We rent crop-spraying drones to contractors and farms. They go out in vans, get refilled twenty times a day, and come back dirty and knocked about. We need a six-rotor spraying drone with folding arms, built for that treatment.

1. Volume is 3,000 a year. Works cost should stay under 1,800 US dollars without packs.
2. The tank takes 10 L. Take-off mass may not exceed 25 kg, the limit of the class our customers are licensed for.
3. It flies 12 minutes on a spraying run. It runs on the packs we already own and charge: lithium, 22.2 V, 16 Ah, 74 x 186 x 64 mm, 2.4 kg, AS150 socket. The crew changes them without tools.
4. Each rotor can lift at least twice its share of the weight with a full tank, to correct gusts and moving liquid.
5. It sprays at least 2 L/min through flat-fan nozzles and covers a 3 m band from 2 m up. On level ground the nozzles stay at least 130 mm clear.
6. Open, it measures at most 2.2 m across the blade tips. Folded, it fits a van bay 1.1 m square and 600 mm high. One person folds it in two minutes without tools, and nothing swings loose on the road.
7. It withstands pesticide, fertiliser, dust and a daily rinse with a garden hose.
8. Our depots replace a broken blade, arm or leg with hand tools in 30 minutes, from a short list of spares.
9. The maker is a plastics moulder with a light-metal and motor-winding shop. Slides in its moulds run only square to one another, and it has no moulds with unscrewing cores.

## Design

**What 10 litres asks of six rotors**

I estimate the dry mass with packs at 16.4 kg. A full tank makes it 26.4 kg, so the 25 kg limit and the 10 L tank already conflict. I size everything for the full tank and let the operator fill to the limit.

Hover needs 26.4 x 9.81 / 6 = 43 N a rotor; I use 44 N. The structure is sized for 126 N at one rotor, a little above the propeller's peak lift.

**Blade length against open width**

The motors stand on a 1,407 mm circle, so neighbours are 703.5 mm apart. Propellers of 586 mm leave 117 mm between tips and make the drone 1.99 m wide. Propellers of 700 mm would cut ideal hover power by a sixth, but with the same gap they need 2.33 m, over the limit.

**Two packs in series**

One pack holds 22.2 x 16 = 355 Wh. At 3.9 kW that lasts under six minutes, so two are needed. In parallel they would feed about 175 A at 22.2 V. In series they feed 88 A at 44.4 V, which AWG6 leads carry.

The packs lie in a tray moulded into the top of the tank. They are strapped to a slotted plate, lifted over a low sill and drawn out to the rear, with no panel to open.

**Direct drive at each arm's end**

A rotor lifting 44 N turns at 3,950 rpm and takes 1.26 N m, or 521 W. At 85% efficiency and 44.4 V that is 14 A. A 24-slot, 28-pole outrunner wound for 180 rpm/V gives 0.053 N m/A. It is rated at 1.45 N m and peaks at 3.4 N m, so no reducer is needed. A heat run must prove that rating. At the peak the propeller lifts 119 N at 6,500 rpm.

Two 696-2RS bearings carry the shaft. Their rubber seals keep out the spray and dust that would reach plain ones through the open motor. A screw and washer on the shaft's foot pass the lift into the lower bearing. Carrier and bell are die-cast A380 with turned seats; the flux ring is turned mild steel. Making the motors in house serves the cost aim.

The controller sits under its motor in a die-cast housing with a finned lid, so only two power wires and a throttle lead run down each arm.

**An arm that breaks sideways**

Folding the arms down fails on height: the outer part reaches 435 mm from its hinge, and the arms' axis is only 418 mm above the floor. Sideways, each arm swings 112 degrees about an M5 bolt standing 27 mm beside it.

A locked sleeve, not the bolt, is meant to carry the flight load. Full thrust puts 126 N x 385.5 mm = 49 N m through the joint. It crosses the parting in the inner half's nylon shell alone: some 39 MPa on 1,240 mm³. Fatigue and creep there must be worked out and tested, wet and warm. Two nylon half shells enclose the outer tube, each with half of a coarse 40 x 5 thread. A ribbed sleeve screws over both and wedges them on a cone. Its 4 mm of spare travel takes up 0.2 mm of wear on the diameter. Four turns free it, and it then slides along the tube. A C-clip with a 26 mm mouth snaps over the neighbour's 30 mm tube and is meant to hold it on the road.

**Carbon only where it pays**

The outer arms are bought carbon tube, 30 x 27 mm and 72 g each. Aluminium of the same size would weigh about 125 g, or 0.3 kg more over six. At the hole for the tube's pin the moment is 126 N x 323.5 mm = 41 N m, about 48 MPa nominal on 849 mm³.

The inner arms are extruded 6061-T6, because cost matters more there and lands inside the profile take M3 threads directly. At the outermost root bolt 126 N x 571.5 mm = 72 N m acts on about 1,470 mm³, some 50 MPa. Legs and skids are 20 x 1.5 mm tube in the same alloy.

**A body that leaves a square-sliding mould**

Cut carbon plates with clamps would save the mould, but they bring many loose pieces and much assembly labour. At 3,000 a year a ribbed PA6-GF30 moulding suits the cost aim better.

Six sockets at 60 degrees cannot be cored by slides that run square. So the arms lie in open beds, and a separate roof closes each one, held by three M4 bolts through roof, arm and body.

The same shop limits shape the threads. Tank necks, caps and lock sleeve are moulded plain and threaded on the lathe. The hinge halves are moulded with their threads, since a half thread needs no unscrewing.

**Tank slung between the legs**

The tank is rotationally moulded HDPE with a 2.5 mm wall, a process whose moulds suit 3,000 a year. It holds 11.5 L to the lip. Its necks are spin-welded on. Four clamps hang it from the legs, which lean 20 degrees and stand on skids 500 mm apart.

**Nozzles that fold with the arms**

A rigid boom between the outer nozzles would be 1.4 m long and miss the 1.1 m bay. Instead four lances hang under the side and rear motors on rubber hangers that give when knocked. The tips are 158 mm above the floor.

A bought diaphragm pump, rated 5 L/min and 3.5 bar, draws through a flow meter. It feeds 8 mm hoses through tees on the tank and body. Four size 015 tips pass about 0.6 L/min each at 3 bar.

**Leads and hoses across a fold**

Each arm's bundle is gripped at both ends and lies in a loose coil that pays out as the arm folds. A bush covers the cut edge of the tube. The lance hoses hang clear below the fold bolt.

Battery plus and minus are tied to one leg, away from the packs' way out, and paired to reduce their field at the compass. The antenna lies in the nose for the same reason.

**Building and mending it**

The motors are wound, balanced, wired and closed on the bench. Body, power board and inner arms come first, then hinges, outer arms and drives. Legs, the fitted-out tank, lances, avionics and canopy follow, and propellers go on last.

A blade comes off with its strap, and a leg with its bolts and clamps. A drive is held by one locating screw and two clamp screws, but its power leads plug in under the well cover, so the canopy must come off too. The carbon tube is bonded into its hinge half, so the two are one spare.

**Check against the nine needs**

Not yet in the model below, and holding up its release: tank weighing, current cap, keyed blades and hubs, baffle, arm fuses, start key, blade clips and sleeve sensors.

1. Volume: not shown; winding and lathe hours for 18,000 motors and as many sleeves a year must be worked out. Cost: not costed, and must be before release, against 1,800 dollars. Moulded body, aluminium inner arms and in-house motors serve it.
2. Tank: met, 11.5 L to the lip. Take-off mass: missed with a full tank, at 26.4 kg. The limit allows 8.6 kg of liquid, or about 8.2 kg once the sensors, fuses, baffle, key and clips asked for here are in, at a guessed 0.4 kg. Leads, hoses and pieces heavier than planned could add about 1.2 kg to my dry estimate and cut that to 7.0 kg; the first build must be weighed. Sensors in the tank's mounts must keep the motors off above 25 kg. Will 7.0 to 8.2 kg a flight do, or must 1.8 to 3.0 kg come out of the dry mass?
3. Flight time: to be tested. Between 88 A full and about 45 A empty, 12 minutes use 13.3 of 16 Ah. Packs: both fit and change without tools. Can they, with their protection, give 88 A in series, and 170 A for seconds? Their rating must be known before release.
4. Reserve lift: met for each rotor in short bursts, 119 N against 43 N; double lift takes about 2.5 N m, above the motor's continuous rating. All six at double lift would draw about 230 A, while the supply is planned for 170 A for seconds. The flight controller reads only voltage, so it needs a current sensor to cap the total at 170 A, which still lets any one rotor double its lift. At 6,500 rpm a blade pulls 2.1 kN, or 60 MPa at its eye; overspeed and fatigue runs must prove the nylon.
5. Flow: about 2.4 L/min by the tips' rating, to be tested at the far lance. Band: to be tested; the middle nozzles are 704 mm apart and the outer pairs 352 mm. Ground clearance: met, 158 mm.
6. Open width: met, 1.99 m. Folded size: met, about 0.97 m across and 504 mm high. Folding time, the clips' hold and the friction that holds the stowed blades: to be tested. Only magnets hold the rotors still, so the stowed blades need a clip on each arm. An arm folds fully only once its neighbour is about half folded, so the crew must learn the order. A sleeve left loose could let an arm fold in flight, so a sensor must bar the start.
7. Chemicals and rinsing: to be tested. Controllers are varnished and gasketed, but the motors are open for cooling and rely on enamelled wire and on the bearings' seals.
8. Repair time: to be tested. Blades come in two hands that fit every hub, so rotation and hand must be checked after a change. A wrong one could flip the drone, so blades must be keyed to their hubs, and hubs to their motors; the spares then include hubs and drives of both hands.

9. Maker's limits: met, by the separate socket roofs and lathe-cut threads.

Three more weak spots must go. The tank has no baffles, the arm feeds have no fuses, and the battery plugs are the only isolator. A baffle fitted through the filler must calm the liquid, and be proved in flight. Each arm feed needs a fuse that bears the motor's peaks but blows before a shorted lead burns. A key by the filler must bar the flight controller from starting the motors during filling, yet never stop them in flight.

design.py (build123d, millimetres) builds the pieces and their assembly, and ends with product, the parts list, where each made piece names the folder of its shop programs. Its other words: bodies: what moves as one, the first standing still; joins: how the copies of a body hold; joints: a tree, each at 0 in the pose drawn; stops: copies that meet at the end of a range; cables: drawn only; order: each copy with the way it comes from, and how far; show: about six seconds of the product at work; carries: the load of its use; yearly: how many are made in a year; spec: the ratings, loads, sizes and flows of such a product; drives: what moves each axis; tools: tool points with their payload; balances: it walks, flies, swims or balances; harnesses: wires and cables with their ends, holds and runs, cut to length. Part 1 of 4:

FILE: design.py
"""Agricultural spraying hexacopter with six folding arms and a 10 litre tank. The nose points to -y."""
import functools
from math import atan2, cos, degrees, hypot, radians, sin, tan

from build123d import *


# Layout
ARM_HEIGHT, ROTOR_CIRCLE, ARM_COUNT = 418, 1407, 6
ARM_STEP = 360 / ARM_COUNT
LANCE_ARMS = range(4)  # the side and rear arms
CW_ARMS, CCW_ARMS = (1, 3, 5), (0, 2, 4)  # neighbours turn against each other, so that yawing rolls nothing
FOLD_STATION, FOLD_OFFSET, FOLD_ANGLE = 318, 27, 112  # folded so far, an arm lies in its neighbour's clip
DRAFT, DIE_DRAFT = 0.7, 2.5
RIB_ROOT, WALL_ROOT, FITTING_ROOT = 1, 1.2, 1.6  # inside corners of mouldings are rounded with half the wall
SHUT_OFF = tan(radians(3.5))  # the lean of faces on which the halves of a mould shut
PITCH = {3: 0.5, 4: 0.7, 5: 0.8}
VOLTS, HOVER_AMPS, MOTOR_AMPS, PUMP_AMPS, AVIONICS_AMPS = 48, 14, 28, 3.4, 0.2  # hover with a full tank: 521 W a shaft at 85% and 44.4 V
SUPPLY_AMPS = ARM_COUNT * HOVER_AMPS + PUMP_AMPS + AVIONICS_AMPS

# Canopy; heights from the arms' axis
CANOPY_FACE, CANOPY_NOSE, CANOPY_WAIST = 162, 188, (139, 44)
SIDE_FACE_HALF, SLANT_FACE_HALF = 27, 39
CANOPY_WALL, ROOF_WALL, SKIRT_DRAFT, SKIRT_BOTTOM, NOTCH_RADIUS = 2.2, 2.4, 1.5, -29.5, 22
CREASE_X, ROOF_HALF, PANEL_HOLLOW, FLANK_HOLLOW = 78, 170, 4.5, 3
ROOF = [  # y, ridge, inner crease, outer crease x and height, edge
    (-200, 17, -6, 104, -30, -70), (-160, 49, 27, 108, 7, -32), (-120, 68, 51, 112, 32, -3), (-80, 79, 66, 118, 47, 14),
    (-40, 85, 73, 121, 55, 23), (0, 86, 76, 122, 58, 25), (40, 84, 73, 121, 56, 23), (80, 77, 66, 118, 49, 15),
    (120, 65, 54, 112, 37, 0), (160, 45, 34, 108, 16, -22), (200, 17, 6, 104, -14, -55)]
SCOOP, SCOOP_DEPTH = [(81, -5), (117, -27), (130, -24), (130, 20), (106, 84), (83, 104)], 4
GILLS, GILL_DEPTH = [[(x + 4, -2), (x + 6.5, -2), (x + 2.5, 30), (x, 30)] for x in (110, 117)], 0.7
WINDOW = [(-9, 2), (9, 2), (13, 20), (-13, 20)]
CANOPY_SCREW_HEIGHT = 6
SKIRT_ROOT, CREASE_ROOT = 2, 8  # radii inside the skirt's corners and under the roof's creases

# Centre body
BODY_TOP, BODY_BOTTOM, BODY_GAP, BODY_WALL, WEB, RIB = 24, -30, 0.8, 2.9, 2.4, 2.0
SEAT_GAP, CANOPY_HOLE = 0.1, 4  # the canopy clears the body all round and lies only on six pads, where its skirt can give
WELL_FLAT, WELL_FLOOR, WELL_WALL = 48, -43, 3
SOCKET_END, ROOT_BOLTS, CROSS_RIBS, SIDE_RIB, CABLE_WAY_D = 52, (72, 102, 132), (87, 117, 146), 30, 25
SOCKET_SPLIT, ROOF_GAP = 5, 0.2  # the sockets' roofs are moulded apart, as no slide runs at 60 degrees
DECK = [(x, (SIDE_RIB + abs(x) * sin(radians(ARM_STEP))) / cos(radians(ARM_STEP))) for x in (0, 45, -45)]  # between two side ribs
RIB_LEAN = tan(radians(0.55))
DECK_HOLE, DECK_HOLE_D = (0, 84), 16  # pump and meter signals
COVER_SCREWS = [(sx * 51, sy * 30) for sx in (1, -1) for sy in (1, -1)]
COVER_FLAT, COVER_THICK, GASKET_THICK, GASKET_SET, COVER_HOLE, COVER_HOLE_D = 57, 2.5, 2, 1.3, (0, 36), 20
COVER_FOOT_D, GASKET_HOLE = 5.8, 6
POWER_BOARD_FLAT, POWER_BOARD_Z, POWER_BOARD_THICK = 44, -39, 2
POWER_BOARD_SCREWS = [(sx * 37, sy * 21) for sx in (1, -1) for sy in (1, -1)]
FLOOR_HOLES, FLOOR_HOLE_D, FLOOR_GRIPS = [(0, 7.5), (0, -7.5), (0, 40)], 12, (7, 5)  # battery plus, battery minus, pump
DRAINS, DRAIN_D = [(42, 0), (-42, 0), (0, -47)], 4
POWER_SOCKET_RADIUS = 22
POST_FOOT, SPRUE_PAD = POWER_BOARD_Z - 10, (0, -20)

# Arms; hinge sizes from the fold pin
ARM_SECTION = [(18, -4), (18, 4), (9.5, 16.5), (-9.5, 16.5), (-18, 4), (-18, -4), (-9.5, -16.5), (9.5, -16.5)]
ARM_WALL, TAPPED_WALL, ARM_END = 1.8, 3, -14  # lands inside the four flats take M3 threads
SOCKET_SECTION = [(21.4, 0), (21.3, 5), (11.3, 19.8), (-11.3, 19.8), (-21.3, 5), (-21.4, 0), (-21.3, -5), (-11.3, -19.8), (11.3, -19.8), (21.3, -5)]
SOCKET_HALF_W, SOCKET_HALF_H = 21.4, 19.8
ROOT_BOLT_SEAT = SOCKET_HALF_H - 1  # the heads lie so deep that two threads pass the lock nuts
INNER_ARM_LENGTH = FOLD_STATION + ARM_END - SOCKET_END
COLLAR_D, COLLAR_LENGTH, COLLAR_RIBS = 51, 10, 40
HINGE_BACK, HINGE_FACE, HINGE_SCREWS, SPOT_FACE, HINGE_RIM = -72, 0.7, (-57, -30), 0.4, 1
SOCKET_LAND, LAND_PLAY = 5, 0.03  # four lands without draft bear on the inner arm under the screws
TONGUE_END, HINGE_END, HINGE_GAP = 52, 69, 0.3
THREAD_D, THREAD_START, THREAD_END, THREAD_LEAD = 40, 16, 32, 5  # a stub thread of 60 degrees, moulded on both halves from one helix
THREAD_DEPTH, THREAD_FLAT, THREAD_PLAY, FLANK_PLAY = 1.6, 1.6, 0.2, 0.13
SEAT = [(18.15, THREAD_END + 1.2), (17.2, HINGE_END - 1)]  # the cone on which the sleeve wedges both halves
SLEEVE_DRAW = 4  # spare travel of the sleeve, which takes up 0.2 on the cone's diameter
SLEEVE_SEAT = [(r - SLEEVE_DRAW * (SEAT[0][0] - SEAT[1][0]) / (SEAT[1][1] - SEAT[0][1]), x + SLEEVE_DRAW) for r, x in SEAT]
EAR_GAP, EAR_PLAY, CLIP_EAR_TOP, FOLD_BOSS_TOP = 13, 0.2, 17, 21.3
LUG_END, LUG_WEB, FOLD_STOP = 11.5, 4.4, (-10, -6.5)
EAR_POCKETS = [[(-21, 18), (-6.6, 25.6), (-6.2, 31.6)], [(-21, 14.4), (-13.5, 14.4), (-5.6, 22.4), (-6.2, 23.4)],
               [(-10.5, 14.4), (-1.8, 14.4), (-1.8, 20.6), (-4, 21.2)]]  # ribs fan out from the fold pin
LUG_POCKET = [(5.2, 17.5, 1), (7.7, 17.5, 1), (7.7, 28.5, 3), (2.2, 34.9, 0.9), (0.5, 33.3, 0.9), (5.2, 28, 2)]
WIPER, WIPER_THICK = (37.4, 28), 4  # a foam ring in the sleeve's tail grips the tube, so the undone sleeve stays put
SLEEVE_END, SLEEVE_RIBS, SLEEVE_KNURLS, SLEEVE_TURNS = SLEEVE_SEAT[1][1] + WIPER_THICK, 30, 48, 13
CLIP_PIVOT, CLIP_PARKED, CLIP_SWING, CLIP_THICK = (-6, -27), 188, 160, 10
CLIP_MOUTH, CLIP_JAW = 26, 3.6
BUNDLE_D = 9  # an arm's leads in their braid
TUBE_D, TUBE_BORE, TUBE_START, TUBE_STOP, TUBE_PIN = 30, 27, 3, 39, 62
OUTER_REACH = ROTOR_CIRCLE / 2 - FOLD_STATION
TUBE_LENGTH = OUTER_REACH - TUBE_STOP - TUBE_START

# Motor mount, about the rotor's axis; heights from the arms' axis
MOUNT_RADIUS, MOUNT_TOP, MOUNT_DECK, MOUNT_BOTTOM, LAMP_REACH = 37, 12, 9, -14, 50
MOTOR_PADS = MOUNT_TOP + 2.5  # the motor stands on four pads: air and water pass under its windows
LID_GASKET, LID_TOP = 1.5, -15  # foam, squeezed by a third
CLAMP_END, CLAMP_D, CLAMP_EAR, CLAMP_SLIT = -90, 36, 7, 3
CLAMP_SCREWS, CABLE_WAY_MOUTH = [(-82, -22.5), (-57, -22.5)], 17
LOCATING_SCREW, LOCATING_BOSS = -67, 19.5  # its tip stands in a hole of the tube and keeps the rotor's axis upright
LID_SCREWS = [(sx * 19, sy * 22) for sx in (1, -1) for sy in (1, -1)]
LID_THREAD = (7.5, 10)  # tapped and drilled depth
LID_THICK, FIN_TIP, FIN_PITCH, HANGER_SCREWS = 2.5, -22, 5.5, [(0, 14), (0, -14)]
CONTROLLER_D, CONTROLLER_TAB, CONTROLLER_Z, CONTROLLER_THICK = 66, (LAMP_REACH - 5, 9), -12, 1.6
CONTROLLER_INLET, INLET_HALF, BRIDGE_AT = (-19, 0), 3.2, (4, 6)
THERMAL_PAD, PAD_SET, HANGER_THREAD = (38, 20, 2), 1.5, (5, 6.2)  # the pad is squeezed by a quarter; the hanger's holes are blind
WIRE_HOLES = {6: 5.6, 12: 2.8, 14: 2.3}  # by wire gauge
PHASE_LEADS, PHASE_LEAD_D, LEAD_SLOT = [(x, 25) for x in (-6, 0, 6)], 3.1, (10, 4)  # the seal's holes squeeze the AWG14 leads
LENS_HALF, LENS_TOP = 10, -6

# Motor 68.5 x 35, 24 slots, 28 poles; heights from its foot
MOTOR_D, MOTOR_HEIGHT, SLOTS, POLES = 68.5, 35, 24, 28
STACK_D, STACK_BORE, STACK_Z, STACK_HEIGHT, AIR_GAP = 60, 38, 7.5, 15, 0.4
STACK_SEAT_D = STACK_BORE - 0.06  # bonded
RING_BORE, RING_Z, RING_TOP = 64, 4, 25  # the wall behind the magnets carries half a pole's flux
RING_SEAT_D, RING_STEP = 66, STACK_Z + STACK_HEIGHT  # a counterbore above the magnets takes the bell's spigot
FOOT_D, FOOT_THICK, FOOT_CIRCLE = 66, 3, 27
SHAFT_D, BEARING_D, BEARING_WIDTH, BEARINGS_Z = 6, 15, 5, (3, 19)  # 696 bearings
CARRIER_TOP = BEARINGS_Z[1] + BEARING_WIDTH
FLANGE_D, FLANGE_THICK, SHAFT_FOOT, SHAFT_TOP = 11, 1.5, BEARINGS_Z[0], 42
SPOKE_PAIRS, HUB_RADIUS, PROP_CIRCLE = 6, 16, 23
SPIGOT_D, SPIGOT_END, BELL_RIM = RING_SEAT_D + 0.06, RING_TOP - 2.2, 29.5
SHAFT_THREAD, CENTRE_HOLE = (6.5, 8), 3.2  # a screw and washer on the shaft's end carry the lift into the lower bearing
PRELOAD_GAP = 0.6  # a wave washer over the upper bearing takes up the end play
BELL_BOSS = CARRIER_TOP + PRELOAD_GAP
JOURNAL_D, SHAFT_SEAT_D, BEARING_SEAT_D = SHAFT_D - 0.01, SHAFT_D + 0.03, BEARING_D - 0.01  # the inner rings slide on the journal
YOKE_RADIUS, TOOTH_WIDTH, SHOE_RADIUS = 21, 3.6, STACK_D / 2 - 1.2  # a tooth carries a whole pole's flux
COIL_ENDS, COIL_HEAD, NEEDLE_GAP = (YOKE_RADIUS + 0.3, SHOE_RADIUS - 0.4), 2.6, 0.8  # the winding needle passes between two coils

# Propeller
BLADE_PIVOT, BLADE_ROOT, ROOT_HALF, ROOT_END, ROOT_DRAFT, BLADE_SWING = 26, 6.4, 13, 9, 2, 92
LUG_THICK, LUG_HALF, LUG_SEAT, HUB_HALF, STRAP_THICK = 6, 10.5, 0.5, 11.5, 2.28
WASHER_THICK, WAVE_GAP = 0.8, 0.8  # a wave washer presses the PTFE washers with 75 N: about 0.09 N m of friction
HUB_HEIGHT = LUG_THICK + BLADE_ROOT + 2 * WASHER_THICK + WAVE_GAP
BLADE_BUSH_D, BLADE_EYE = 10, 10.2  # the bolt clamps a steel bush solid between lug and strap
# A propeller lifts 44 N at 3,950 rpm and 1.26 N m (hover with a full tank), and 119 N at 6,500 rpm and 3.4 N m.
# A blade then pulls 2.1 kN: 60 MPa at the edge of its eye, under 40 in its neck. It rises outward, so that the pull balances the lift's moment.
BLADE = [  # station, leading edge y and z, trailing edge y and z, thickness above and below the chord, and at the edges
    (ROOT_END, ROOT_HALF, 0, -ROOT_HALF, 0, 0, 0, BLADE_ROOT), (18, 13, 0.9, -15.5, -1.2, 0.9, 0.7, 4.7), (30, 13.5, 4, -25, -5.6, 2.5, 1.3, 2),
    (45, 15, 8, -35, -10, 3.4, 0.6, 0.8), (77, 15, 7.5, -33, -8, 3.1, 0.4, 0.8), (146, 12, 5.8, -24, -3.2, 2.2, 0.2, 0.8),
    (216, 9, 5.3, -16, 0.8, 1.4, 0.1, 0.8), (256, 7.5, 5.3, -11, 2.7, 1, 0.1, 0.8), (267, 4, 5.2, -7.5, 3.6, 0.6, 0.1, 0.8)]

# Landing gear; stations along the leg from the skid's axis
SKID_X, SKID_Z, SKID_LENGTH, LEG_Y, LEG_LEAN = 250, 17, 584, 70, 20
LEG_D, LEG_WALL, LEG_FOOT, LEG_LENGTH, LEG_BOLT, SOCKET_MOUTH = 20, 1.5, 13, 372, 362, 348
FITTING_D = 27
LEG_TOP = (ARM_HEIGHT + BODY_BOTTOM - SKID_Z) / cos(radians(LEG_LEAN))
LEG_TOP_X = SKID_X - LEG_TOP * sin(radians(LEG_LEAN))
SOCKET_SCREWS, SOCKET_FLANGE = [(-30, -17), (-6, -23), (-30, 17), (-6, 23)], 4
TEE_EARS, TEE_EAR = [(17, 36), (-17, 36)], 4.5
CUSHION_LENGTH, CUSHION_BORE = 178, 19.4
TANK_BOLT_X, TANK_CLAMP_STATION, TANK_FOOT = 146, 240, 6
LEG_BOLT_SEAT = 14.5
TEE_GAP, TEE_BOSS = 0.4, 15
PINCH_HALF, PINCH_END, PINCH_SLIT = 5.5, 22, 2.4

# Tank: its facets, before they are rounded outward by TANK_ROUND
TANK_ROUND, TANK_WALL, TANK_PARTING, TANK_BEVEL = 6, 2.5, 210, 5.2
TANK_LEVELS = [  # height, distances of side, rear corner, rear, front corner and front
    (111, 30, -6, -28, 88, 108), (168, 116, 155, 160, 158, 175), (198, 159, 183, 181, 183, 198),
    (TANK_PARTING, 160, 184, 182, 184, 199), (222, 159, 183, 181, 183, 198), (286, 118, 158, 152, 160, 156)]
LEDGE_TOP, LEDGE_BOTTOM, LEDGE_HALF, TRAY_FLOOR = 222, 198, 94, 268
TRAY_SILL = 278  # the packs are lifted over it and drawn out to the rear
BELLY_PANELS = [(0.09, 9), (0.28, 15)]  # place along the rear slope, half length
FILLER_Y, FILLER_Z, FILLER_TILT, FILLER_D, FILLER_NECK = -208, 268, 25, 80, 22
OUTLET_Y, OUTLET_D, OUTLET_NECK, NECK_WALL, CAP_MOUTH = -76, 36, 21, 4, 5.5
THREAD_PITCH, RUN_OUT = 3, 4.5  # caps and necks are threaded on the lathe, as no core unscrews
TETHER_TOP, TETHER_REACH = 32, 56
STRAINER_SEAT, VENT_POCKET = 5.6, (16, 4)
SEAL_THICK, SEAL_SET, CAP_TOP, G_QUARTER, G_PITCH = 2, 1.6, 2.8, 13.157, 1.337  # G1/4 port
PLATE_THICK, PLATE_SCREWS, STRAP_Y, STRAP_WIDTH = 1.52, [(50, -96), (-50, -96), (0, 128)], 52, 20
FILLER_SEAL, OUTLET_SEAL = (FILLER_D - 2.7, FILLER_D - 12), (OUTLET_D - 3.4, OUTLET_D - 12)
SCREW_SLOT, PLATE_FLOAT, METER_FLOAT = 4.5, [(1.5, 0), (1.5, 0), (0, 3)], 0.75  # slots, so far each way, take up the tank's shrinkage
PACK, PACK_Y = (74, 186, 64), 3  # each pack in a hard case
PUMP_SCREWS = [(sx * 32, y) for sx in (1, -1) for y in (-33, 10)]
METER_SCREWS, TEE_SCREW = [(20, 0), (-20, 0)], (11, 11)
SIDE_TEE_AT = (134, 19)
OUTLET_BOSS = 9
METER_AXIS, METER_PORT = 13, 28
TEE_REACH, TEE_AXIS, TEE_LUG, ELBOW_REACH, OUTLET_ELBOW = 21, 7.5, 2, 23, 16

# Lance; heights from the arms' axis
HANGER_END, HEAD_END, ROD_THREAD, ROD_D, ROD_BORE, NOZZLE_TOP, NOZZLE_SEAT = -58, -98, 8, 12.7, 6.7, -200, -250
ROD_NOSE, ROD_NOSE_D, ROD_GROOVE, ROD_SEAL = 4.5, 10.5, (1.5, 3), (9, 1)  # an O-ring on each nose seals however the rod is turned
ROD_SOCKET, ROD_NUT = ROD_NOSE + ROD_THREAD, 3  # a thin nut locks each end where it is aimed
STEM_FLATS, TIP_HEXAGON = 9, 10  # flats clock the head in its hanger, a hexagon the tip in its body
INLET_Z, INLET_LEAN, UNION_LENGTH = -82, 50, 28
HANGER_FLANGE, STEM_D = 4, 12
HANGER_BUSH_D, HANGER_BUSH_LENGTH, HANGER_BUSH_RIM = 4.5, 3.5, 0.5  # the screws clamp these, and squeeze the rubber by an eighth
ROD_LENGTH = HEAD_END - NOZZLE_TOP + 2 * ROD_SOCKET

CUT, KEEP = Mode.SUBTRACT, Mode.INTERSECT
FOOTED = (Align.CENTER, Align.CENTER, Align.MIN)
FLIP = Rot(180, 0, 0)


def turned(point, angle):
    a = radians(angle)
    return (point[0] * cos(a) - point[1] * sin(a), point[0] * sin(a) + point[1] * cos(a))


def circle_of(diameter, count=4, start=45):
    return [turned((diameter / 2, 0), start + k * 360 / count) for k in range(count)]


def hexagon(flat, corner=()):
    return [(*p, *corner) for p in circle_of(2 * flat / cos(radians(30)), 6, 30)]


def oblong(u0, u1, v0, v1, corner=()):
    return [(u0, v0, *corner), (u1, v0, *corner), (u1, v1, *corner), (u0, v1, *corner)]


def both_sides(half):
    """A whole outline from its half at u >= 0."""
    return [*half, *((-p[0], *p[1:]) for p in reversed(half) if p[0])]


def crossing(a, b):
    """Where two lines (direction of the normal, distance) meet."""
    (s, d), (t, e) = (radians(a[0]), a[1]), (radians(b[0]), b[1])
    return ((d * sin(t) - e * sin(s)) / sin(t - s), (e * cos(s) - d * cos(t)) / sin(t - s))


def inset(corners, *by):
    """An anticlockwise polygon with its sides moved inward, by each amount in turn."""
    normals = [degrees(atan2(a[0] - b[0], b[1] - a[1])) for a, b in zip(corners, [*corners[1:], corners[0]])]
    sides = [(n, turned(p, -n)[0] - by[k % len(by)]) for k, (n, p) in enumerate(zip(normals, corners))]
    return [crossing(sides[k - 1], side) for k, side in enumerate(sides)]


def outline(corners):
    """A sketch through corners (u, v) or (u, v, radius)."""
    sketch = Face(Wire.make_polygon([p[:2] for p in corners]))
    for radius in sorted({p[2] for p in corners if len(p) > 2}):
        sketch = sketch.fillet_2d(radius, [v for v in sketch.vertices() if any(p[2:] == (radius,) and hypot(v.X - p[0], v.Y - p[1]) < 1e-6 for p in corners)])
    return sketch if sketch.normal_at().Z > 0 else -sketch


def disc(diameter, at=(0, 0)):
    return Face(Wire.make_circle(diameter / 2, Plane((*at, 0))))


def faceted(rings):
    """A solid with flat faces through rings (height, corners) whose sides are parallel."""
    rings = [[(*p, z) for p in corners] for z, corners in rings]
    walls = [[a[k - 1], a[k], b[k], b[k - 1]] for a, b in zip(rings, rings[1:]) for k in range(len(a))]
    return Solid(Shell([Face(Wire.make_polygon(w)) for w in (rings[0], *walls, rings[-1])])).fix()


def stepped(corners, *levels):
    """A drafted prism through levels (height, inset)."""
    return faceted([(z, inset(corners, by)) for z, by in levels])


def drafted(sketch, up, down=0, draft=DRAFT):
    """A sketch extruded up and down from its parting line."""
    sides = []
    for height in filter(None, (up, -down)):
        side = prism(sketch, 0, height)
        walls = side.faces().sort_by(Axis.Z)[1:-1]
        sides.append(side.draft(walls, Plane.XY, draft if height > 0 else -draft))
    return sides[0].fuse(sides[1]) if up and down else sides[0]


def prism(sketch, start, end):
    return Solid.extrude(Pos(0, 0, start) * sketch, (0, 0, end - start))


def revolved(profile):
    """A profile of (radius, height) revolved about z."""
    return Solid.revolve(Plane.XZ * outline(profile), 360, Axis.Z)


def peg(diameter, start, end, end_diameter=None):
    return revolved([(0, start), (diameter / 2, start), ((end_diameter or diameter) / 2, end), (0, end)])


def tube(diameter, bore, start, end):
    return revolved(oblong(bore / 2, diameter / 2, start, end))


def sharp_edges(shape, inside=False, least=30):
    """The outside or inside corners at which a shape's faces turn by so many degrees or more."""
    first, found = {}, []
    for face in shape.faces():
        for edge in (e for e in face.edges() if e.length > 1e-3):
            normal = face.normal_at(edge @ 0.5)
            other = first.setdefault(edge, normal)
            if normal.get_angle(other) > least and (normal.cross(other).dot(edge % 0.5) < 0) == inside:
                found.append(edge)
    return found


def rounded_room(room, radius, *mouths):
    """A pocket with its corners rounded, but for those at the heights where it opens."""
    return room.fillet(radius, [e for e in sharp_edges(room) if all(abs((e @ 0.5).Z - z) > 1e-3 for z in mouths)])


def rounded_sides(block, radius):
    """A prism along z with the edges between its sides rounded."""
    box = block.bounding_box()
    return block.fillet(radius, [e for e in block.edges() if box.min.Z + 0.1 < (e @ 0.5).Z < box.max.Z - 0.1])


def spots(points, z=0):
    return [Pos(*p, z) for p in points]


def tank_facet(low, high, share, outward, x_dir):
    """A seat on the tank's underside, between two levels (distance, height); its z points out of the tank."""
    run, rise = high[0] - low[0], high[1] - low[1]
    normal = (Vector(*outward) * rise - Vector(0, 0, run)).normalized()
    origin = Vector(*outward) * (low[0] + share * run) + Vector(0, 0, low[1] + share * rise) + normal * TANK_ROUND
    return Plane(origin, x_dir or Vector(0, 1, 0).cross(normal), normal).location


def belly(share):
    """A seat on the slope that rises from the sump to the rear."""
    return tank_facet(*((level[3], level[0]) for level in TANK_LEVELS[:2]), share, (0, 1), (1, 0, 0))


def skirt_seat(a, b, share):
    """A screw's seat on the canopy's side from corner a to b; its z points outward."""
    facing = degrees(atan2(a[0] - b[0], b[1] - a[1]))
    return Pos(*(p + share * (q - p) for p, q in zip(a, b))) * Rot(0, 0, facing) * Rot(0, 90 - SKIRT_DRAFT, 0) * Pos(-CANOPY_SCREW_HEIGHT, 0)


def port(case, side, along=0):
    """The middle of a socket in the side of a unit's case; its z points out, its x along the row of pins."""
    return Rot(0, 0, side) * Pos(case[1 if side % 180 else 0] / 2, along, case[2] / 2) * Plane.YZ.location


def lid_rim(by):
    """The outline of a controller's lid, so far inside the mount's wall."""
    r = MOUNT_RADIUS - by
    sides = [(0, LAMP_REACH - by), (75, 27.4 - by), (35.5, r), (98.5, r), (161.5, r), (180, r - 0.4)]
    half = [(*crossing(a, b), *radius) for a, b, radius in zip(sides, sides[1:], ((3.6,), (), (r - 0.6,), (r - 0.6,), ()))]
    return [*half, *((x, -y, *radius) for x, y, *radius in reversed(half))]


def skirt(by, *heights):
    return stepped(PLAN, *((z, by + z * tan(radians(SKIRT_DRAFT))) for z in heights))


PLAN = both_sides([
    (0, -CANOPY_NOSE), turned((CANOPY_FACE, -SLANT_FACE_HALF), -ARM_STEP), turned((CANOPY_FACE, SLANT_FACE_HALF), -ARM_STEP),
    (CANOPY_WAIST[0], -CANOPY_WAIST[1]), (CANOPY_FACE, -SIDE_FACE_HALF), (CANOPY_FACE, SIDE_FACE_HALF), CANOPY_WAIST,
    turned((CANOPY_FACE, -SLANT_FACE_HALF), ARM_STEP), turned((CANOPY_FACE, SLANT_FACE_HALF), ARM_STEP)])
TAIL = PLAN[8][1]
CANOPY_SEATS = [skirt_seat(PLAN[k], PLAN[k + 1], share) for k, share in ((0, 0.6), (2, 0.45), (6, 0.55), (10, 0.45), (14, 0.55), (-1, 0.4))]
TAIL_SEAT = Pos(0, TAIL) * Rot(0, 0, 180) * Rot(90 - SKIRT_DRAFT, 0, 0)

# The clip reaches from its pivot to the axis of the neighbour's folded tube.
CLIP_OUT = FOLD_ANGLE - ARM_STEP - 90
CLIP_REACH = (turned((FOLD_STATION, FOLD_OFFSET), 90 - FOLD_ANGLE)[0] + FOLD_OFFSET
              - turned((FOLD_STATION + CLIP_PIVOT[0], CLIP_PIVOT[1]), -CLIP_OUT)[0])

# Places
BODY = Pos(0, 0, ARM_HEIGHT)
ARMS = [BODY * Rot(0, 0, k * ARM_STEP) for k in range(ARM_COUNT)]
HINGES = [arm * Pos(FOLD_STATION, 0) for arm in ARMS]
MOUNTS = [arm * Pos(ROTOR_CIRCLE / 2, 0) for arm in ARMS]
MOTORS = [mount * Pos(0, 0, MOTOR_PADS) for mount in MOUNTS]
HUBS = [motor * Pos(0, 0, MOTOR_HEIGHT) * Rot(0, 0, 90) for motor in MOTORS]
PIVOTS = [Rot(0, 0, a) * Pos(BLADE_PIVOT, 0) for a in (0, 180)]
LANCES = [MOUNTS[k] for k in LANCE_ARMS]
ROD_PORTS = [Pos(0, 0, HEAD_END) * FLIP, Pos(0, 0, NOZZLE_TOP)]  # z points out of the fitting
INLET = Pos(0, 0, INLET_Z) * Rot(0, -INLET_LEAN, 0)
ALONG_X, ALONG_Y = Plane.YZ.location, Plane.XZ.location  # sketch planes (y, z) and (x, z)
HINGE_SEATS = [Pos(x, 0) * Rot(a, 0, 0) * Pos(0, 0, (SOCKET_HALF_W if a % 180 else SOCKET_HALF_H) - SPOT_FACE)
               for a in (0, 90, 180, 270) for x in HINGE_SCREWS]
SIDES = [Rot(0, 0, 0), Rot(0, 0, 180)]
SKIDS = [side * Pos(SKID_X, 0, SKID_Z) * Rot(0, -LEG_LEAN, 0) for side in SIDES]
LEGS = [skid * Pos(0, y) for skid in SKIDS for y in (-LEG_Y, LEG_Y)]
SKID_ENDS = [skid * Rot(a, 0, 0) * Pos(0, 0, SKID_LENGTH / 2) for skid in SKIDS for a in (90, -90)]
LEG_SOCKETS = [BODY * side * Pos(LEG_TOP_X, y, BODY_BOTTOM) for side in SIDES for y in (-LEG_Y, LEG_Y)]
TANK_BOLTS = [side * Pos(TANK_BOLT_X, y) for side in SIDES for y in (-LEG_Y, LEG_Y)]
TANK_FOOT_SEAT = (LEGS[0] * Pos(0, 0, TANK_CLAMP_STATION)).inverse() * TANK_BOLTS[0] * Pos(0, 0, LEDGE_TOP)
PINCH_SEAT = Pos(17, 0) * ALONG_Y
FILLER = Pos(0, FILLER_Y, FILLER_Z) * Rot(FILLER_TILT, 0, 0)
CHIN = Pos(0, FILLER_Y - 47, 238) * Rot(-40, 0, 0)
SUMP_SEAT = Pos(0, OUTLET_Y, TANK_LEVELS[0][0] - TANK_ROUND) * FLIP
OUTLET = SUMP_SEAT * Pos(0, 0, OUTLET_NECK)
TANK_OPENINGS = [(FILLER, FILLER_D - 5), (SUMP_SEAT, OUTLET_D - 5)]
PUMP_AXIS, PUMP_PORT, PUMP_FOOT = Pos(0, 0, 28) * ALONG_Y, Pos(0, 28, 34), 2
PUMP_SOCKET = PUMP_AXIS * Pos(0, 0, 58)
SUMP, BILGE = TANK_LEVELS[:2]
PUMP = belly(0.72)
METER = Pos(0, -40) * tank_facet((SUMP[1], SUMP[0]), (BILGE[1], BILGE[0]), 0.36, (1, 0), None)
MAIN_TEE = Pos(0, -36) * tank_facet((SUMP[1], SUMP[0]), (BILGE[1], BILGE[0]), 0.3, (-1, 0), None)
SIDE_TEES = [BODY * side * Pos(*SIDE_TEE_AT, BODY_BOTTOM) * FLIP * Rot(0, 0, -90) for side in SIDES]
QUARTERS = [(sx, sy) for sx in (1, -1) for sy in (1, -1)]
LEG_BOSSES = [(sx * (LEG_TOP_X + x), sy * (LEG_Y + y)) for sx, sy in QUARTERS for x, y in SOCKET_SCREWS]
TEE_BOSSES = [tuple((tee * Pos(*TEE_SCREW)).position)[:2] for tee in SIDE_TEES]
TANK_INSERTS = [*spots(PLATE_SCREWS, TRAY_FLOOR), *(PUMP * p for p in spots(PUMP_SCREWS)), *(METER * p for p in spots(METER_SCREWS)), MAIN_TEE * Pos(*TEE_SCREW),
                # spare ones for accessories, on the rim, under the flanks and behind the pump
                *(Pos(s * x, y, TANK_LEVELS[-1][0] + TANK_ROUND) for s in (1, -1) for x, y in ((100, 66), (100, -66), (36, -132))),
                *(Pos(0, y) * tank_facet((SUMP[1], SUMP[0]), (BILGE[1], BILGE[0]), 0.75, (s, 0), None) for s in (1, -1) for y in (-10, 20)),
                *(Pos(x, 0) * tank_facet(*((level[3], level[0]) for level in TANK_LEVELS[1:3]), share, (0, 1), (1, 0, 0)) for x in (28, -28) for share in (0.18, 0.82))]
PACK_Z = TRAY_FLOOR + PLATE_THICK
PACKS = [Pos(s * PACK[0] / 2, PACK_Y, PACK_Z) for s in (1, -1)]
COVER_TOP = BODY_TOP + GASKET_SET + COVER_THICK
CONTROLLER_CASE, POWER_CASE, RECEIVER_CASE, ANTENNA_CASE, LAMP_CASE = (70, 46, 20), (54, 38, 14), (44, 24, 10), (50, 50, 14), (26, 10, 20)
SERVO_PORTS = [port(CONTROLLER_CASE, 90, 5 * n - 17.5) * Rot(0, 0, 90) for n in (1, 3, 4, 6, 5, 2, 0, 7)]  # six motors, pump, meter
SUPPLY_PORT, RADIO_PORT, LAMP_PORT, COMPASS_PORT = (port(CONTROLLER_CASE, side, along) for side, along in ((0, 10), (0, -10), (180, -10), (180, 10)))
POWER_IN, POWER_OUT, RECEIVER_PORT, ANTENNA_PORT = port(POWER_CASE, -90, -16), port(POWER_CASE, -90, 17), port(RECEIVER_CASE, 0), port(ANTENNA_CASE, 180)
FLIGHT_CONTROLLER = BODY * Pos(0, -20, COVER_TOP)
POWER_MODULE, RECEIVER, ANTENNA = (BODY * Pos(0, y, BODY_TOP) for y in (119, -84, -125))  # with no mast, the antenna lies in the nose, far from the main leads
STATUS_LAMP = BODY * Pos(0, 147, WEB / 2)
OUTLET_FITTING = OUTLET * Pos(0, 0, SEAL_SET + OUTLET_BOSS) * Rot(0, 0, 70)
PUMP_ELBOWS = [PUMP * PUMP_PORT * Rot(-30, 0, 0) * Rot(0, a, 0) * Pos(56, 0) for a in (0, 180)]
SOCKET_AXIS = Rot(0, -LEG_LEAN, 0) * Pos(0, 0, -LEG_TOP)
UNION = INLET * Pos(0, 0, 31)

# Outlines of flat and extruded pieces
GASKET_OUTLINE, GASKET_OPENING = hexagon(COVER_FLAT + 1, (6,)), hexagon(WELL_FLAT - 2, (6,))
LID_GASKET_OUTLINE, LID_GASKET_OPENING = lid_rim(0.4), lid_rim(4.4)
ARM_OUTLINE = [(*p, 1.5) for p in ARM_SECTION]
ARM_LAND = both_sides([(3.6, ARM_SECTION[2][1] - ARM_WALL), (2.4, ARM_SECTION[2][1] - TAPPED_WALL)])
ARM_BORE = [(*turned(p, a), 1) for a in (0, 180) for p in [*inset(ARM_SECTION, TAPPED_WALL, *[ARM_WALL] * 3)[:3], *ARM_LAND, inset(ARM_SECTION, ARM_WALL)[3]]]
STRAP_END = [(11.5, 13.5, 4), (17, 8.5, 5), (BLADE_PIVOT + 10, 10, 9)]
STRAP_OUTLINE = both_sides([*((x, -y, r) for x, y, r in STRAP_END), *STRAP_END[::-1]])
STRAP_HOLES = [(8, (0, 0)), *((3.3, p) for p in circle_of(PROP_CIRCLE)), *((d, (s * x, 0)) for d, x in ((5, 15), (5.1, BLADE_PIVOT)) for s in (1, -1))]
TRAY = both_sides([(77, -111), (89, -99), (89, 99), (77, 111), (32, 111), (32, 200)])
PLATE_OUTLINE = both_sides([(81, -102, 12), (81, 102, 12), (24, 102, 4), (24, 142, 8)])
PLATE_SLOTS = [  # width, from, to
    *((SCREW_SLOT, (x - u, y - v), (x + u, y + v)) for (x, y), (u, v) in zip(PLATE_SCREWS, PLATE_FLOAT)),
    *((4, (s * 14, y), (s * 52, y + 24)) for s in (1, -1) for y in range(-78, 60, 14)),
    *((3, (s * (PACK[0] + 0.8), y - STRAP_WIDTH / 2), (s * (PACK[0] + 0.8), y + STRAP_WIDTH / 2)) for s in (1, -1) for y in (-STRAP_Y, 0, STRAP_Y)),
    *((3, (0, y - STRAP_WIDTH / 2), (0, y + STRAP_WIDTH / 2)) for y in (-STRAP_Y, 0, STRAP_Y))]


# ---------------------------------------------------------------- body

def body_rib(a, b):
    section = both_sides([(RIB / 2 - abs(z) * RIB_LEAN, z) for z in (BODY_BOTTOM, 0, BODY_TOP)])
    heading = degrees(atan2(b[1] - a[1], b[0] - a[0]))
    return Pos(*a) * Rot(0, 0, heading) * ALONG_X * prism(outline(section), 0, hypot(b[0] - a[0], b[1] - a[1]))


def well_wall():
    return stepped(hexagon(WELL_FLAT + WELL_WALL), (WELL_FLOOR - WELL_WALL, 0.6), (0, 0), (BODY_TOP, 0.3))


def well_room():
    return rounded_room(stepped(hexagon(WELL_FLAT), (WELL_FLOOR, 0.5), (BODY_TOP, -0.2)), WALL_ROOT, BODY_TOP)


def deck_room():
    return stepped(DECK, *((z, RIB / 2 + z * RIB_LEAN) for z in (BODY_BOTTOM, BODY_TOP - WEB)))


def socket_trough():
    """The bed of an arm, and over it the room for the socket's roof."""
    side, floor = ARM_SECTION[0], ARM_SECTION[-1]
    half = [(*floor, WALL_ROOT), (side[0] + 0.02, side[1], WALL_ROOT), (side[0] + (SOCKET_SPLIT - side[1]) * SHUT_OFF, SOCKET_SPLIT), (SOCKET_HALF_W, SOCKET_SPLIT), (SOCKET_HALF_W + 0.25, BODY_TOP + 1)]
    with BuildPart() as trough:
        add(ALONG_X * prism(outline(both_sides(half)), WELL_FLAT, CANOPY_FACE + 5))
        add(faceted([(z, oblong(SOCKET_END - by, CANOPY_FACE + 3 + z * SHUT_OFF, -30, 30)) for z, by in ((floor[1], 0), (BODY_TOP + 1, 0.45))]), mode=KEEP)
    return trough.part


def root_boss(station):
    return Pos(station, 0) * revolved([(0, BODY_BOTTOM), (6.2, BODY_BOTTOM), (6.6, 0), (6.3, BODY_TOP), (0, BODY_TOP)])


def body_pockets():
    """The rooms between the body's walls, ribs, sockets and bosses, over and under its web, with every corner rounded."""
    wall = CANOPY_WALL + BODY_GAP + BODY_WALL
    plan = [(0, -CANOPY_FACE / sin(radians(ARM_STEP))), *PLAN[2:-1]]
    bosses = LEG_BOSSES[:4]
    round_socket = [((WELL_FLAT + 2, y), (CANOPY_FACE, y)) for y in (-SIDE_RIB, 0, SIDE_RIB)] + [((x, -SIDE_RIB), (x, SIDE_RIB)) for x in CROSS_RIBS]
    over_leg = [(bosses[0], (140, 68)), ((CROSS_RIBS[0], SIDE_RIB), bosses[0]), ((CROSS_RIBS[1], SIDE_RIB), bosses[1]),
                (bosses[0], turned((CROSS_RIBS[0], -SIDE_RIB), ARM_STEP)), (bosses[1], bosses[3]),
                (bosses[2], [2 * b - a for a, b in zip(*bosses[2:])])]
    ribs = [body_rib(turned(a, k * ARM_STEP), turned(b, k * ARM_STEP)) for k in range(ARM_COUNT) for a, b in round_socket]
    ribs += [body_rib((sx * a[0], sy * a[1]), (sx * b[0], sy * b[1])) for sx, sy in QUARTERS for a, b in over_leg]
    with BuildPart() as pockets:
        add([stepped(plan, (WEB / 2, wall), (BODY_TOP, wall - 0.25)), stepped(plan, (BODY_BOTTOM, wall - 0.3), (-WEB / 2, wall))])
        # well, the two flat decks and the arm sockets
        deck = faceted([(0, inset(DECK, 0, -1.5)), (BODY_TOP, inset(DECK, 0, -1.2))])
        add([well_wall(), *(side * deck for side in SIDES)], mode=CUT)
        with PolarLocations(0, ARM_COUNT):
            add([ALONG_X * prism(outline(SOCKET_SECTION), WELL_FLAT, CANOPY_FACE), *(root_boss(x) for x in ROOT_BOLTS)], mode=CUT)
        # the sharp wedges at the waist and at the well's corners are filled
        for places, size in (([Pos(sx * 147, sy * 33) for sx, sy in QUARTERS], (3, 3)), ([Rot(0, 0, k * ARM_STEP) * Pos(0, 60) for k in range(ARM_COUNT)], (2.2, 3.3))):
            add([at * stepped(oblong(-size[0], size[0], -size[1], size[1]), (BODY_BOTTOM, 0.3), (0, 0), (BODY_TOP, 0.3)) for at in places], mode=CUT)
        # bosses for cover, leg sockets and hose tees, and a post where two ribs meet
        posts = [at * peg(9.6, 0, BODY_TOP, 9) for at in spots(COVER_SCREWS)] + [at * peg(10.2, 0, BODY_BOTTOM, 9.6) for at in spots(LEG_BOSSES + TEE_BOSSES)]
        posts += [at * peg(4, 0, BODY_TOP, 3.5) for at in spots(LEG_BOSSES[1::4])]
        # the wall is thicker behind the canopy's inserts
        for seat in CANOPY_SEATS:
            at, out = (seat * Pos(0, 0, -wall - 0.7)).position, seat.z_axis.direction
            posts.append(Pos(at.X, at.Y) * Rot(0, 0, degrees(atan2(out.Y, out.X))) * stepped(oblong(-1.4, 2, -4, 4), (0, 0), (11, 0.2)))
        add(posts, mode=CUT)
        add(ribs, mode=CUT)
        add([side * deck_room() for side in SIDES])
    return [rounded_room(pocket, RIB_ROOT, BODY_TOP, BODY_BOTTOM) for pocket in pockets.solids()]


def make_centre_body(drilled=True):
    edge = CANOPY_WALL + BODY_GAP
    with BuildPart() as body:
        add([stepped(PLAN, (BODY_BOTTOM, edge + 0.4), (0, edge), (BODY_TOP, edge + BODY_TOP * tan(radians(SKIRT_DRAFT)))), well_wall()])
        # pads for the canopy
        for seat in CANOPY_SEATS:
            pad = outline([(CANOPY_SCREW_HEIGHT, -edge - 1), (CANOPY_SCREW_HEIGHT, -CANOPY_WALL - SEAT_GAP), (-5, -CANOPY_WALL - SEAT_GAP), (-12, -edge - 1)])
            add(seat * ALONG_Y * prism(pad, -4.5, 4.5))
        # the well's room, with posts for the power board
        add(well_room(), mode=CUT)
        with Locations(*POWER_BOARD_SCREWS):
            add([peg(7, WELL_FLOOR, POWER_BOARD_Z, 6.6), peg(6.4, WELL_FLOOR, POST_FOOT, 6)])
            add(peg(2.4, POWER_BOARD_Z, POST_FOOT + 1.8, 2.25), mode=CUT)
        add(Pos(*SPRUE_PAD) * peg(6.4, WELL_FLOOR, POST_FOOT, 6))
        with Locations(*FLOOR_HOLES):
            add(peg(FLOOR_HOLE_D, WELL_FLOOR, WELL_FLOOR - WELL_WALL), mode=CUT)
        with Locations(*DRAINS):
            add(peg(DRAIN_D, WELL_FLOOR, WELL_FLOOR - WELL_WALL), mode=CUT)
        add(Pos(*DECK_HOLE) * peg(DECK_HOLE_D, BODY_TOP - WEB, BODY_TOP), mode=CUT)
        # the status lamp shines through the rear wall
        add(stepped(oblong(-10, 10, TAIL - 8, TAIL), (WEB / 2 + 1, 0), (BODY_TOP, -4)), mode=CUT)
        # the arms' beds end on a shoulder, with a cable way into the well and nut traps below
        with PolarLocations(0, ARM_COUNT):
            add(socket_trough(), mode=CUT)
            if drilled:
                add(ALONG_X * peg(CABLE_WAY_D, WELL_FLAT - 2, SOCKET_END), mode=CUT)
            add([Pos(x, 0) * peg(4.4, -25, 0, 4.9) for x in ROOT_BOLTS], mode=CUT)
            add([Pos(x, 0) * stepped(circle_of(8.3, 6, 0), (BODY_BOTTOM, -0.15), (-SOCKET_HALF_H, 0)) for x in ROOT_BOLTS], mode=CUT)
        # seats of the heat-set inserts, cored down to the web
        with Locations(*COVER_SCREWS):
            add(revolved([(0, 4), (1.6, 4), (1.75, BODY_TOP - 6), (2, BODY_TOP - 6), (2, BODY_TOP), (0, BODY_TOP)]), mode=CUT)
        with Locations(*LEG_BOSSES, *TEE_BOSSES):
            add(revolved([(0, -3), (2.1, -3), (2.3, BODY_BOTTOM + 9), (2.5, BODY_BOTTOM + 9), (2.5, BODY_BOTTOM), (0, BODY_BOTTOM)]), mode=CUT)
        if drilled:
            add([seat * peg(4, 0, -edge - 6) for seat in CANOPY_SEATS], mode=CUT)
        add(body_pockets(), mode=CUT, clean=False)
    return body.part


def make_socket_roof():
    end, foot = CANOPY_FACE - CANOPY_WALL - BODY_GAP - 0.25, SOCKET_SPLIT + ROOF_GAP
    with BuildPart() as roof:
        add(ALONG_X * prism(outline(SOCKET_SECTION), WELL_FLAT, CANOPY_FACE))
        add([body_rib((WELL_FLAT, 0), (CANOPY_FACE, 0)), *(body_rib((x, -SIDE_RIB), (x, SIDE_RIB)) for x in (*CROSS_RIBS, *ROOT_BOLTS, end - 2))])
        add([root_boss(x) for x in ROOT_BOLTS])
        add(stepped(oblong(SOCKET_END, end, 0.3 - SOCKET_HALF_W, SOCKET_HALF_W - 0.3), (foot, 0), (BODY_TOP, 0.5)), mode=KEEP)
        add(ALONG_X * prism(outline(ARM_SECTION), WELL_FLAT, CANOPY_FACE), mode=CUT)
        with Locations(*[(x, 0) for x in ROOT_BOLTS]):
            add(revolved([(0, 15), (2.15, 15), (2.2, ROOT_BOLT_SEAT), (4.2, ROOT_BOLT_SEAT), (4.3, BODY_TOP), (0, BODY_TOP)]), mode=CUT)
    return roof.part


@functools.cache
def canopy_roof():
    sections = []
    for y, ridge, inner, outer_x, outer, rim in ROOF:
        half = [(ROOF_HALF, -90), (ROOF_HALF, rim), (outer_x, outer), (CREASE_X, inner), (0, ridge)]
        corners = [Vector(x, y, z) for x, z in both_sides(half)]
        # the panels and flanks are hollow, so that ridge and creases stand out
        hollows = (0, 0, FLANK_HOLLOW, PANEL_HOLLOW, PANEL_HOLLOW, FLANK_HOLLOW, 0, 0, 0)
        sections.append(Wire([Edge.make_bezier(a, (a + b) / 2 - (0, 0, 2 * hollow), b) if hollow else Edge.make_line(a, b)
                              for a, b, hollow in zip(corners, [*corners[1:], corners[0]], hollows)]))
    return Solid.make_loft(sections)


def canopy_scoop(wall=0):
    return stepped(SCOOP, (30, 3 - wall), (80, -1 - wall))


@functools.cache
def canopy_form():
    """The canopy's outer body."""
    with BuildPart() as scoop:
        add(canopy_scoop())
        add(Pos(0, 0, -SCOOP_DEPTH) * canopy_roof(), mode=CUT)
    with BuildPart() as gills:
        add([stepped(gill, (30, 0.5), (70, -0.5)) for gill in GILLS])
        add(Pos(0, 0, -SCOOP_DEPTH - GILL_DEPTH) * canopy_roof(), mode=CUT)
    with BuildPart() as form:
        add(skirt(0, SKIRT_BOTTOM, 100))
        add(canopy_roof(), mode=KEEP)
        for recess in (scoop.part, gills.part):
            add([recess, recess.mirror(Plane.YZ)], mode=CUT)
    return form.part


@functools.cache
def canopy_room():
    """The room under the canopy, with its corners and creases rounded."""
    creases = [e for e in canopy_roof().edges() if abs((e @ 0.5).X) < ROOF_HALF - 1 and abs((e @ 0.5).Y) < ROOF[-1][0] - 1]
    roof = Pos(0, 0, -ROOF_WALL) * canopy_roof().fillet(CREASE_ROOT, creases)
    with BuildPart() as scoop:
        add(rounded_sides(canopy_scoop(CANOPY_WALL), SKIRT_ROOT))
        add(Pos(0, 0, -SCOOP_DEPTH) * roof, mode=CUT)
    with BuildPart() as room:
        add(rounded_sides(skirt(CANOPY_WALL, SKIRT_BOTTOM - 1, 100), SKIRT_ROOT))
        add(roof, mode=KEEP)
        fillet([e for e in sharp_edges(room.part) if (e @ 0.5).Z > 0], WALL_ROOT)
        add([scoop.part, scoop.part.mirror(Plane.YZ)], mode=CUT)
        fillet([e for e in sharp_edges(room.part) if (e @ 0.5).Z > 0], WALL_ROOT)
    return room.part


def canopy_notches(beyond=3):
    with BuildSketch() as notch:
        Circle(NOTCH_RADIUS)
        x, y = turned((NOTCH_RADIUS, 0), 3)
        add(outline(both_sides([(x + 2, y - 38), (x, y)])))
    return [Rot(0, 0, k * ARM_STEP) * ALONG_X * prism(notch.face(), CANOPY_FACE - 6, CANOPY_FACE + beyond) for k in range(ARM_COUNT)]

def canopy_window(start=-4, end=4):
    return TAIL_SEAT * stepped(WINDOW, (start, -start / 20), (end, -end / 20))


def make_canopy():
    with BuildPart() as canopy:
        add(canopy_form())
        add(canopy_room(), mode=CUT)
        add([*canopy_notches(), canopy_window()], mode=CUT)
        with Locations(*CANOPY_SEATS):
            Cylinder(CANOPY_HOLE / 2, 8, mode=CUT)
    return canopy.part


def make_rear_window():
    with BuildPart() as window:
        add(stepped(WINDOW, (0, -2), (0.9, -1.98), (1.2, -1.6)))
        add(stepped(WINDOW, (-1.6, 0.2), (0, 0.1)))
        # prisms spread the light
        for y in range(4, 20, 2):
            add(Pos(0, y) * stepped(oblong(-8, 8, -0.8, 0.8), (1.2, 0), (1.7, 0.5)))
    return window.part


def make_well_cover():
    with BuildPart() as cover:
        extrude(outline(hexagon(COVER_FLAT, (6,))), COVER_THICK, taper=2)
        with Locations(*COVER_SCREWS):
            add(peg(COVER_FOOT_D, 0, -GASKET_SET))  # feet set the gasket's squeeze
            Hole(1.7)
        with Locations(COVER_HOLE):
            Hole(COVER_HOLE_D / 2)
    return cover.part


def make_well_gasket():
    with BuildPart() as gasket:
        extrude(outline(GASKET_OUTLINE), GASKET_THICK)
        extrude(outline(GASKET_OPENING), GASKET_THICK, mode=CUT)
        with Locations(*COVER_SCREWS):
            Hole(GASKET_HOLE / 2)
    return gasket.part


# ---------------------------------------------------------------- arms

def make_inner_arm():
    with BuildPart() as arm:
        extrude(Plane.YZ * outline(ARM_OUTLINE), INNER_ARM_LENGTH)
        extrude(Plane.YZ * outline(ARM_BORE), INNER_ARM_LENGTH, mode=CUT)
        with Locations(*[(x - SOCKET_END, 0) for x in ROOT_BOLTS]):
            Hole(2.1)
        with Locations(*[Pos(FOLD_STATION - SOCKET_END, 0) * seat for seat in HINGE_SEATS]):
            Cylinder(1.5, 16, mode=CUT)
    return arm.part


def make_root_collar():
    with BuildPart() as collar:
        add(revolved([(0, -CANOPY_WALL), (NOTCH_RADIUS - 0.3, -CANOPY_WALL), (NOTCH_RADIUS - 0.3, 1), (COLLAR_D / 2, 1),
                      (COLLAR_D / 2, COLLAR_LENGTH - 1.5), (COLLAR_D / 2 - 2, COLLAR_LENGTH), (0, COLLAR_LENGTH)]))
        with PolarLocations(COLLAR_D / 2, COLLAR_RIBS):
            Box(1.6, 1.6, 3 * COLLAR_LENGTH, mode=CUT)
        extrude(outline([(*p, 1.5) for p in inset(ARM_SECTION, 0.15)]), 2 * COLLAR_LENGTH, both=True, mode=CUT)
    return collar.part


def thread_turns(root, toward, shift=0):
    """The turns of the lock thread's groove about z, from its root's radius outward (1) or inward (-1)."""
    depth = THREAD_DEPTH + 0.5
    foot, mouth = THREAD_FLAT / 2, THREAD_FLAT / 2 + depth * tan(radians(30))
    section = outline([(root, -foot), (root + toward * depth, -mouth), (root + toward * depth, mouth), (root, foot)])
    turn = Solid.sweep(Plane.XZ * section, Edge.make_helix(THREAD_LEAD, THREAD_LEAD, root), is_frenet=True)
    return [Pos(0, 0, z + shift) * Rot(0, 0, 45) * turn for z in range(THREAD_START - THREAD_LEAD, THREAD_END, THREAD_LEAD)]


@functools.cache
def hinge_barrel():
    """The threaded barrel that the two hinge halves share, along x."""
    root, crest = SEAT[0][0], THREAD_D / 2 - THREAD_PLAY
    with BuildPart() as barrel:
        add(revolved([(0, -1), (root, -1), (root, THREAD_START - 1.2), (crest, THREAD_START), (crest, THREAD_END), *SEAT, (SEAT[1][0] - 0.8, HINGE_END), (0, HINGE_END)]))
        for turn in thread_turns(crest - THREAD_DEPTH, 1):
            add(turn, mode=CUT)
    return ALONG_X * barrel.part


def ear_gap(side, start=-40, end=12):
    """The room between a pair of ears, opening toward their side."""
    return Rot(-90 * side, 0, 0) * stepped(oblong(start, end, -EAR_GAP, EAR_GAP), (0, 0.27), (3 * FOLD_OFFSET, -0.54))


def hinge_socket():
    """The inner arm's socket with its lead-in, shoulder and cable way."""
    with BuildPart() as room:
        add([stepped(ARM_SECTION, (HINGE_BACK, -1.1), (HINGE_BACK + 1.5, -0.2)), rounded_sides(stepped(ARM_SECTION, (HINGE_BACK, -0.63), (ARM_END, -0.1)), FITTING_ROOT)])
        for angle in range(0, 360, 90):
            flat = (ARM_SECTION[2][1] if angle % 180 else ARM_SECTION[0][0]) + LAND_PLAY
            land = outline([(flat + 1.2, HINGE_BACK), (flat + 1.2, ARM_END), (flat, ARM_END), (flat, HINGE_BACK + 2.5)])
            add(Rot(0, 0, angle) * ALONG_Y * prism(land, -SOCKET_LAND / 2, SOCKET_LAND / 2), mode=CUT)
        add(rounded_sides(stepped(ARM_SECTION, (ARM_END, 0.9), (-2.6, 1.05)), FITTING_ROOT))
        add(peg(TUBE_D + 0.4, -3, 9, TUBE_D + 0.1))
    return ALONG_X * room.part


def make_inner_hinge():
    x, y = CLIP_PIVOT
    with BuildPart() as ears:
        add(Pos(0, 0, EAR_GAP - 1) * drafted(outline([(-25, 8), (0.2, 8), (0.2, 18.5), (8, 21, 4), (8, 35, 7), (-6, 35, 7), (-25, 17)]),
                                             SOCKET_HALF_H - EAR_GAP + 1, draft=1.5))
        for pocket in EAR_POCKETS:
            add(stepped(pocket, (EAR_GAP + 3, 0.15), (SOCKET_HALF_H, 0)), mode=CUT)
        add(Pos(0, 0, EAR_GAP - 1) * drafted(outline([(x - 10, -10), (x - 5, y - 5.5, 4.5), (x + 5.5, y - 5.5, 4.5), (x + 5.5, -10)]), CLIP_EAR_TOP - EAR_GAP + 1, draft=1.5))
        add(Pos(0, FOLD_OFFSET) * peg(10, SOCKET_HALF_H, FOLD_BOSS_TOP, 9.6))
        add([ear_gap(1), ear_gap(-1)], mode=CUT)
        mirror(about=Plane.XY)
    with BuildPart() as tongue:
        add(hinge_barrel())
        # the tongue's root is blended into the flange
        root, foot = SEAT[0][0], HINGE_FACE - 0.3
        add(ALONG_X * revolved([(0, -1), (root + 2, -1), (root + 2, foot), (root, foot, FITTING_ROOT), (root, foot + 2), (0, foot + 2)]))
        add(ALONG_Y * stepped(oblong(-5, TONGUE_END, -30, 30), (HINGE_GAP / 2, 0), (30, 0.5)), mode=KEEP)
        add(ALONG_X * peg(TUBE_D, -2, HINGE_END), mode=CUT)
    with BuildPart() as flange:
        add(stepped(oblong(-2.8, HINGE_FACE, -22, 22), (-20.5, 0.25), (0, 0), (20.5, 0.25)))
        add(prism(outline([(-2.5, -23), (HINGE_FACE, -23), (HINGE_FACE - 0.45, 23), (-2.5, 23), (-2.8, 0)]), -21, 21), mode=KEEP)
    with BuildPart() as hinge:
        add(ALONG_X * prism(outline(SOCKET_SECTION), HINGE_BACK, -1))
        add([ears.part, flange.part, tongue.part])
        # a raised rim stiffens the socket's mouth
        add(ALONG_X * stepped(SOCKET_SECTION, (HINGE_BACK, 0), (HINGE_BACK + 0.4, -HINGE_RIM), (HINGE_BACK + 4, -HINGE_RIM), (HINGE_BACK + 5, 0)))
        # a rib from ear to ear stops the folded arm's heel
        add(Rot(-90, 0, 0) * stepped(oblong(*FOLD_STOP, -EAR_GAP - 1, EAR_GAP + 1), (12, -0.2), (SOCKET_HALF_W, 0)))
        # flange, rib and ears are blended into the socket's sides
        for side, start in ((1, FOLD_STOP[1] - 0.1), (-1, x - 10)):
            middles = [(e, e @ 0.5) for e in sharp_edges(hinge.part, inside=True, least=40)]
            fillet([e for e, at in middles if start < at.X < -2 and side * at.Y > TUBE_D / 2 and SOCKET_SPLIT < abs(at.Z) < EAR_GAP + EAR_PLAY], WALL_ROOT)
        # round seat for an antenna mast between the screws
        add(Pos(sum(HINGE_SCREWS) / 2, 0) * peg(13, SOCKET_HALF_H, FOLD_BOSS_TOP, 12.4))
        add(hinge_socket(), mode=CUT)
        with Locations(*HINGE_SEATS):
            Cylinder(1.7, 12, mode=CUT)
            Cylinder(3.1, 2, align=FOOTED, mode=CUT)
        with Locations((0, FOLD_OFFSET)):
            Hole(2.55)
        with Locations(CLIP_PIVOT):
            Hole(1.55)
    return hinge.part


def make_outer_hinge(drilled=True):
    start = HINGE_FACE + HINGE_GAP
    reach = FOLD_OFFSET - SOCKET_HALF_W
    with BuildSketch() as lug:
        with Locations((0, FOLD_OFFSET)):
            Circle(reach - 0.8)
            # the heel lies against the inner half when the arm is folded
            heel = [turned(p, -FOLD_ANGLE) for p in [(FOLD_STOP[0] + 0.5, -reach), (FOLD_STOP[1], -reach), (0, 1 - reach)]]
            add(outline([(start + 0.6, 0), (start + 0.6, 8 - FOLD_OFFSET), (LUG_END, 8 - FOLD_OFFSET), (LUG_END, 1, 8), (5, heel[0][1], 5), *heel]))
        fillet(lug.vertices().sort_by_distance((start, SOCKET_HALF_W, 0))[0], 1.4)
    with BuildPart() as hinge:
        add(hinge_barrel())
        add(prism(outline([(-5, -30), (TONGUE_END + HINGE_GAP + 0.5, -30), (TONGUE_END + HINGE_GAP, HINGE_GAP / 2), (start, HINGE_GAP / 2),
                           (start, 30), (-5, 30)]), -30, 30), mode=CUT)
        add(stepped(oblong(-5, start, -30, 30), (-20, -0.25), (0, 0), (20, -0.25)), mode=CUT)
        add(drafted(lug.face(), EAR_GAP - EAR_PLAY, EAR_GAP - EAR_PLAY))
        # the lug is cored from both faces
        pocket = Pos(0, 0, EAR_GAP) * drafted(outline(LUG_POCKET), 0, EAR_GAP - LUG_WEB / 2)
        add([pocket, pocket.mirror(Plane.XY)], mode=CUT)
        add(ALONG_X * revolved([(0, 0), (TUBE_D / 2 + 0.04, 0), (TUBE_D / 2 + 0.04, TONGUE_END + 1), (TUBE_D / 2 + 0.22, HINGE_END - 0.5),
                                (TUBE_D / 2 + 0.7, HINGE_END), (0, HINGE_END)]), mode=CUT)
        with Locations((0, FOLD_OFFSET)):
            add([peg(4.6, 0, side * EAR_GAP, 4.9) for side in (1, -1)], mode=CUT)
        if drilled:
            add([Pos(0, FOLD_OFFSET) * peg(5.2, -EAR_GAP, EAR_GAP), Pos(TUBE_PIN, 0) * peg(3.1, 10, 20)], mode=CUT)
    return hinge.part
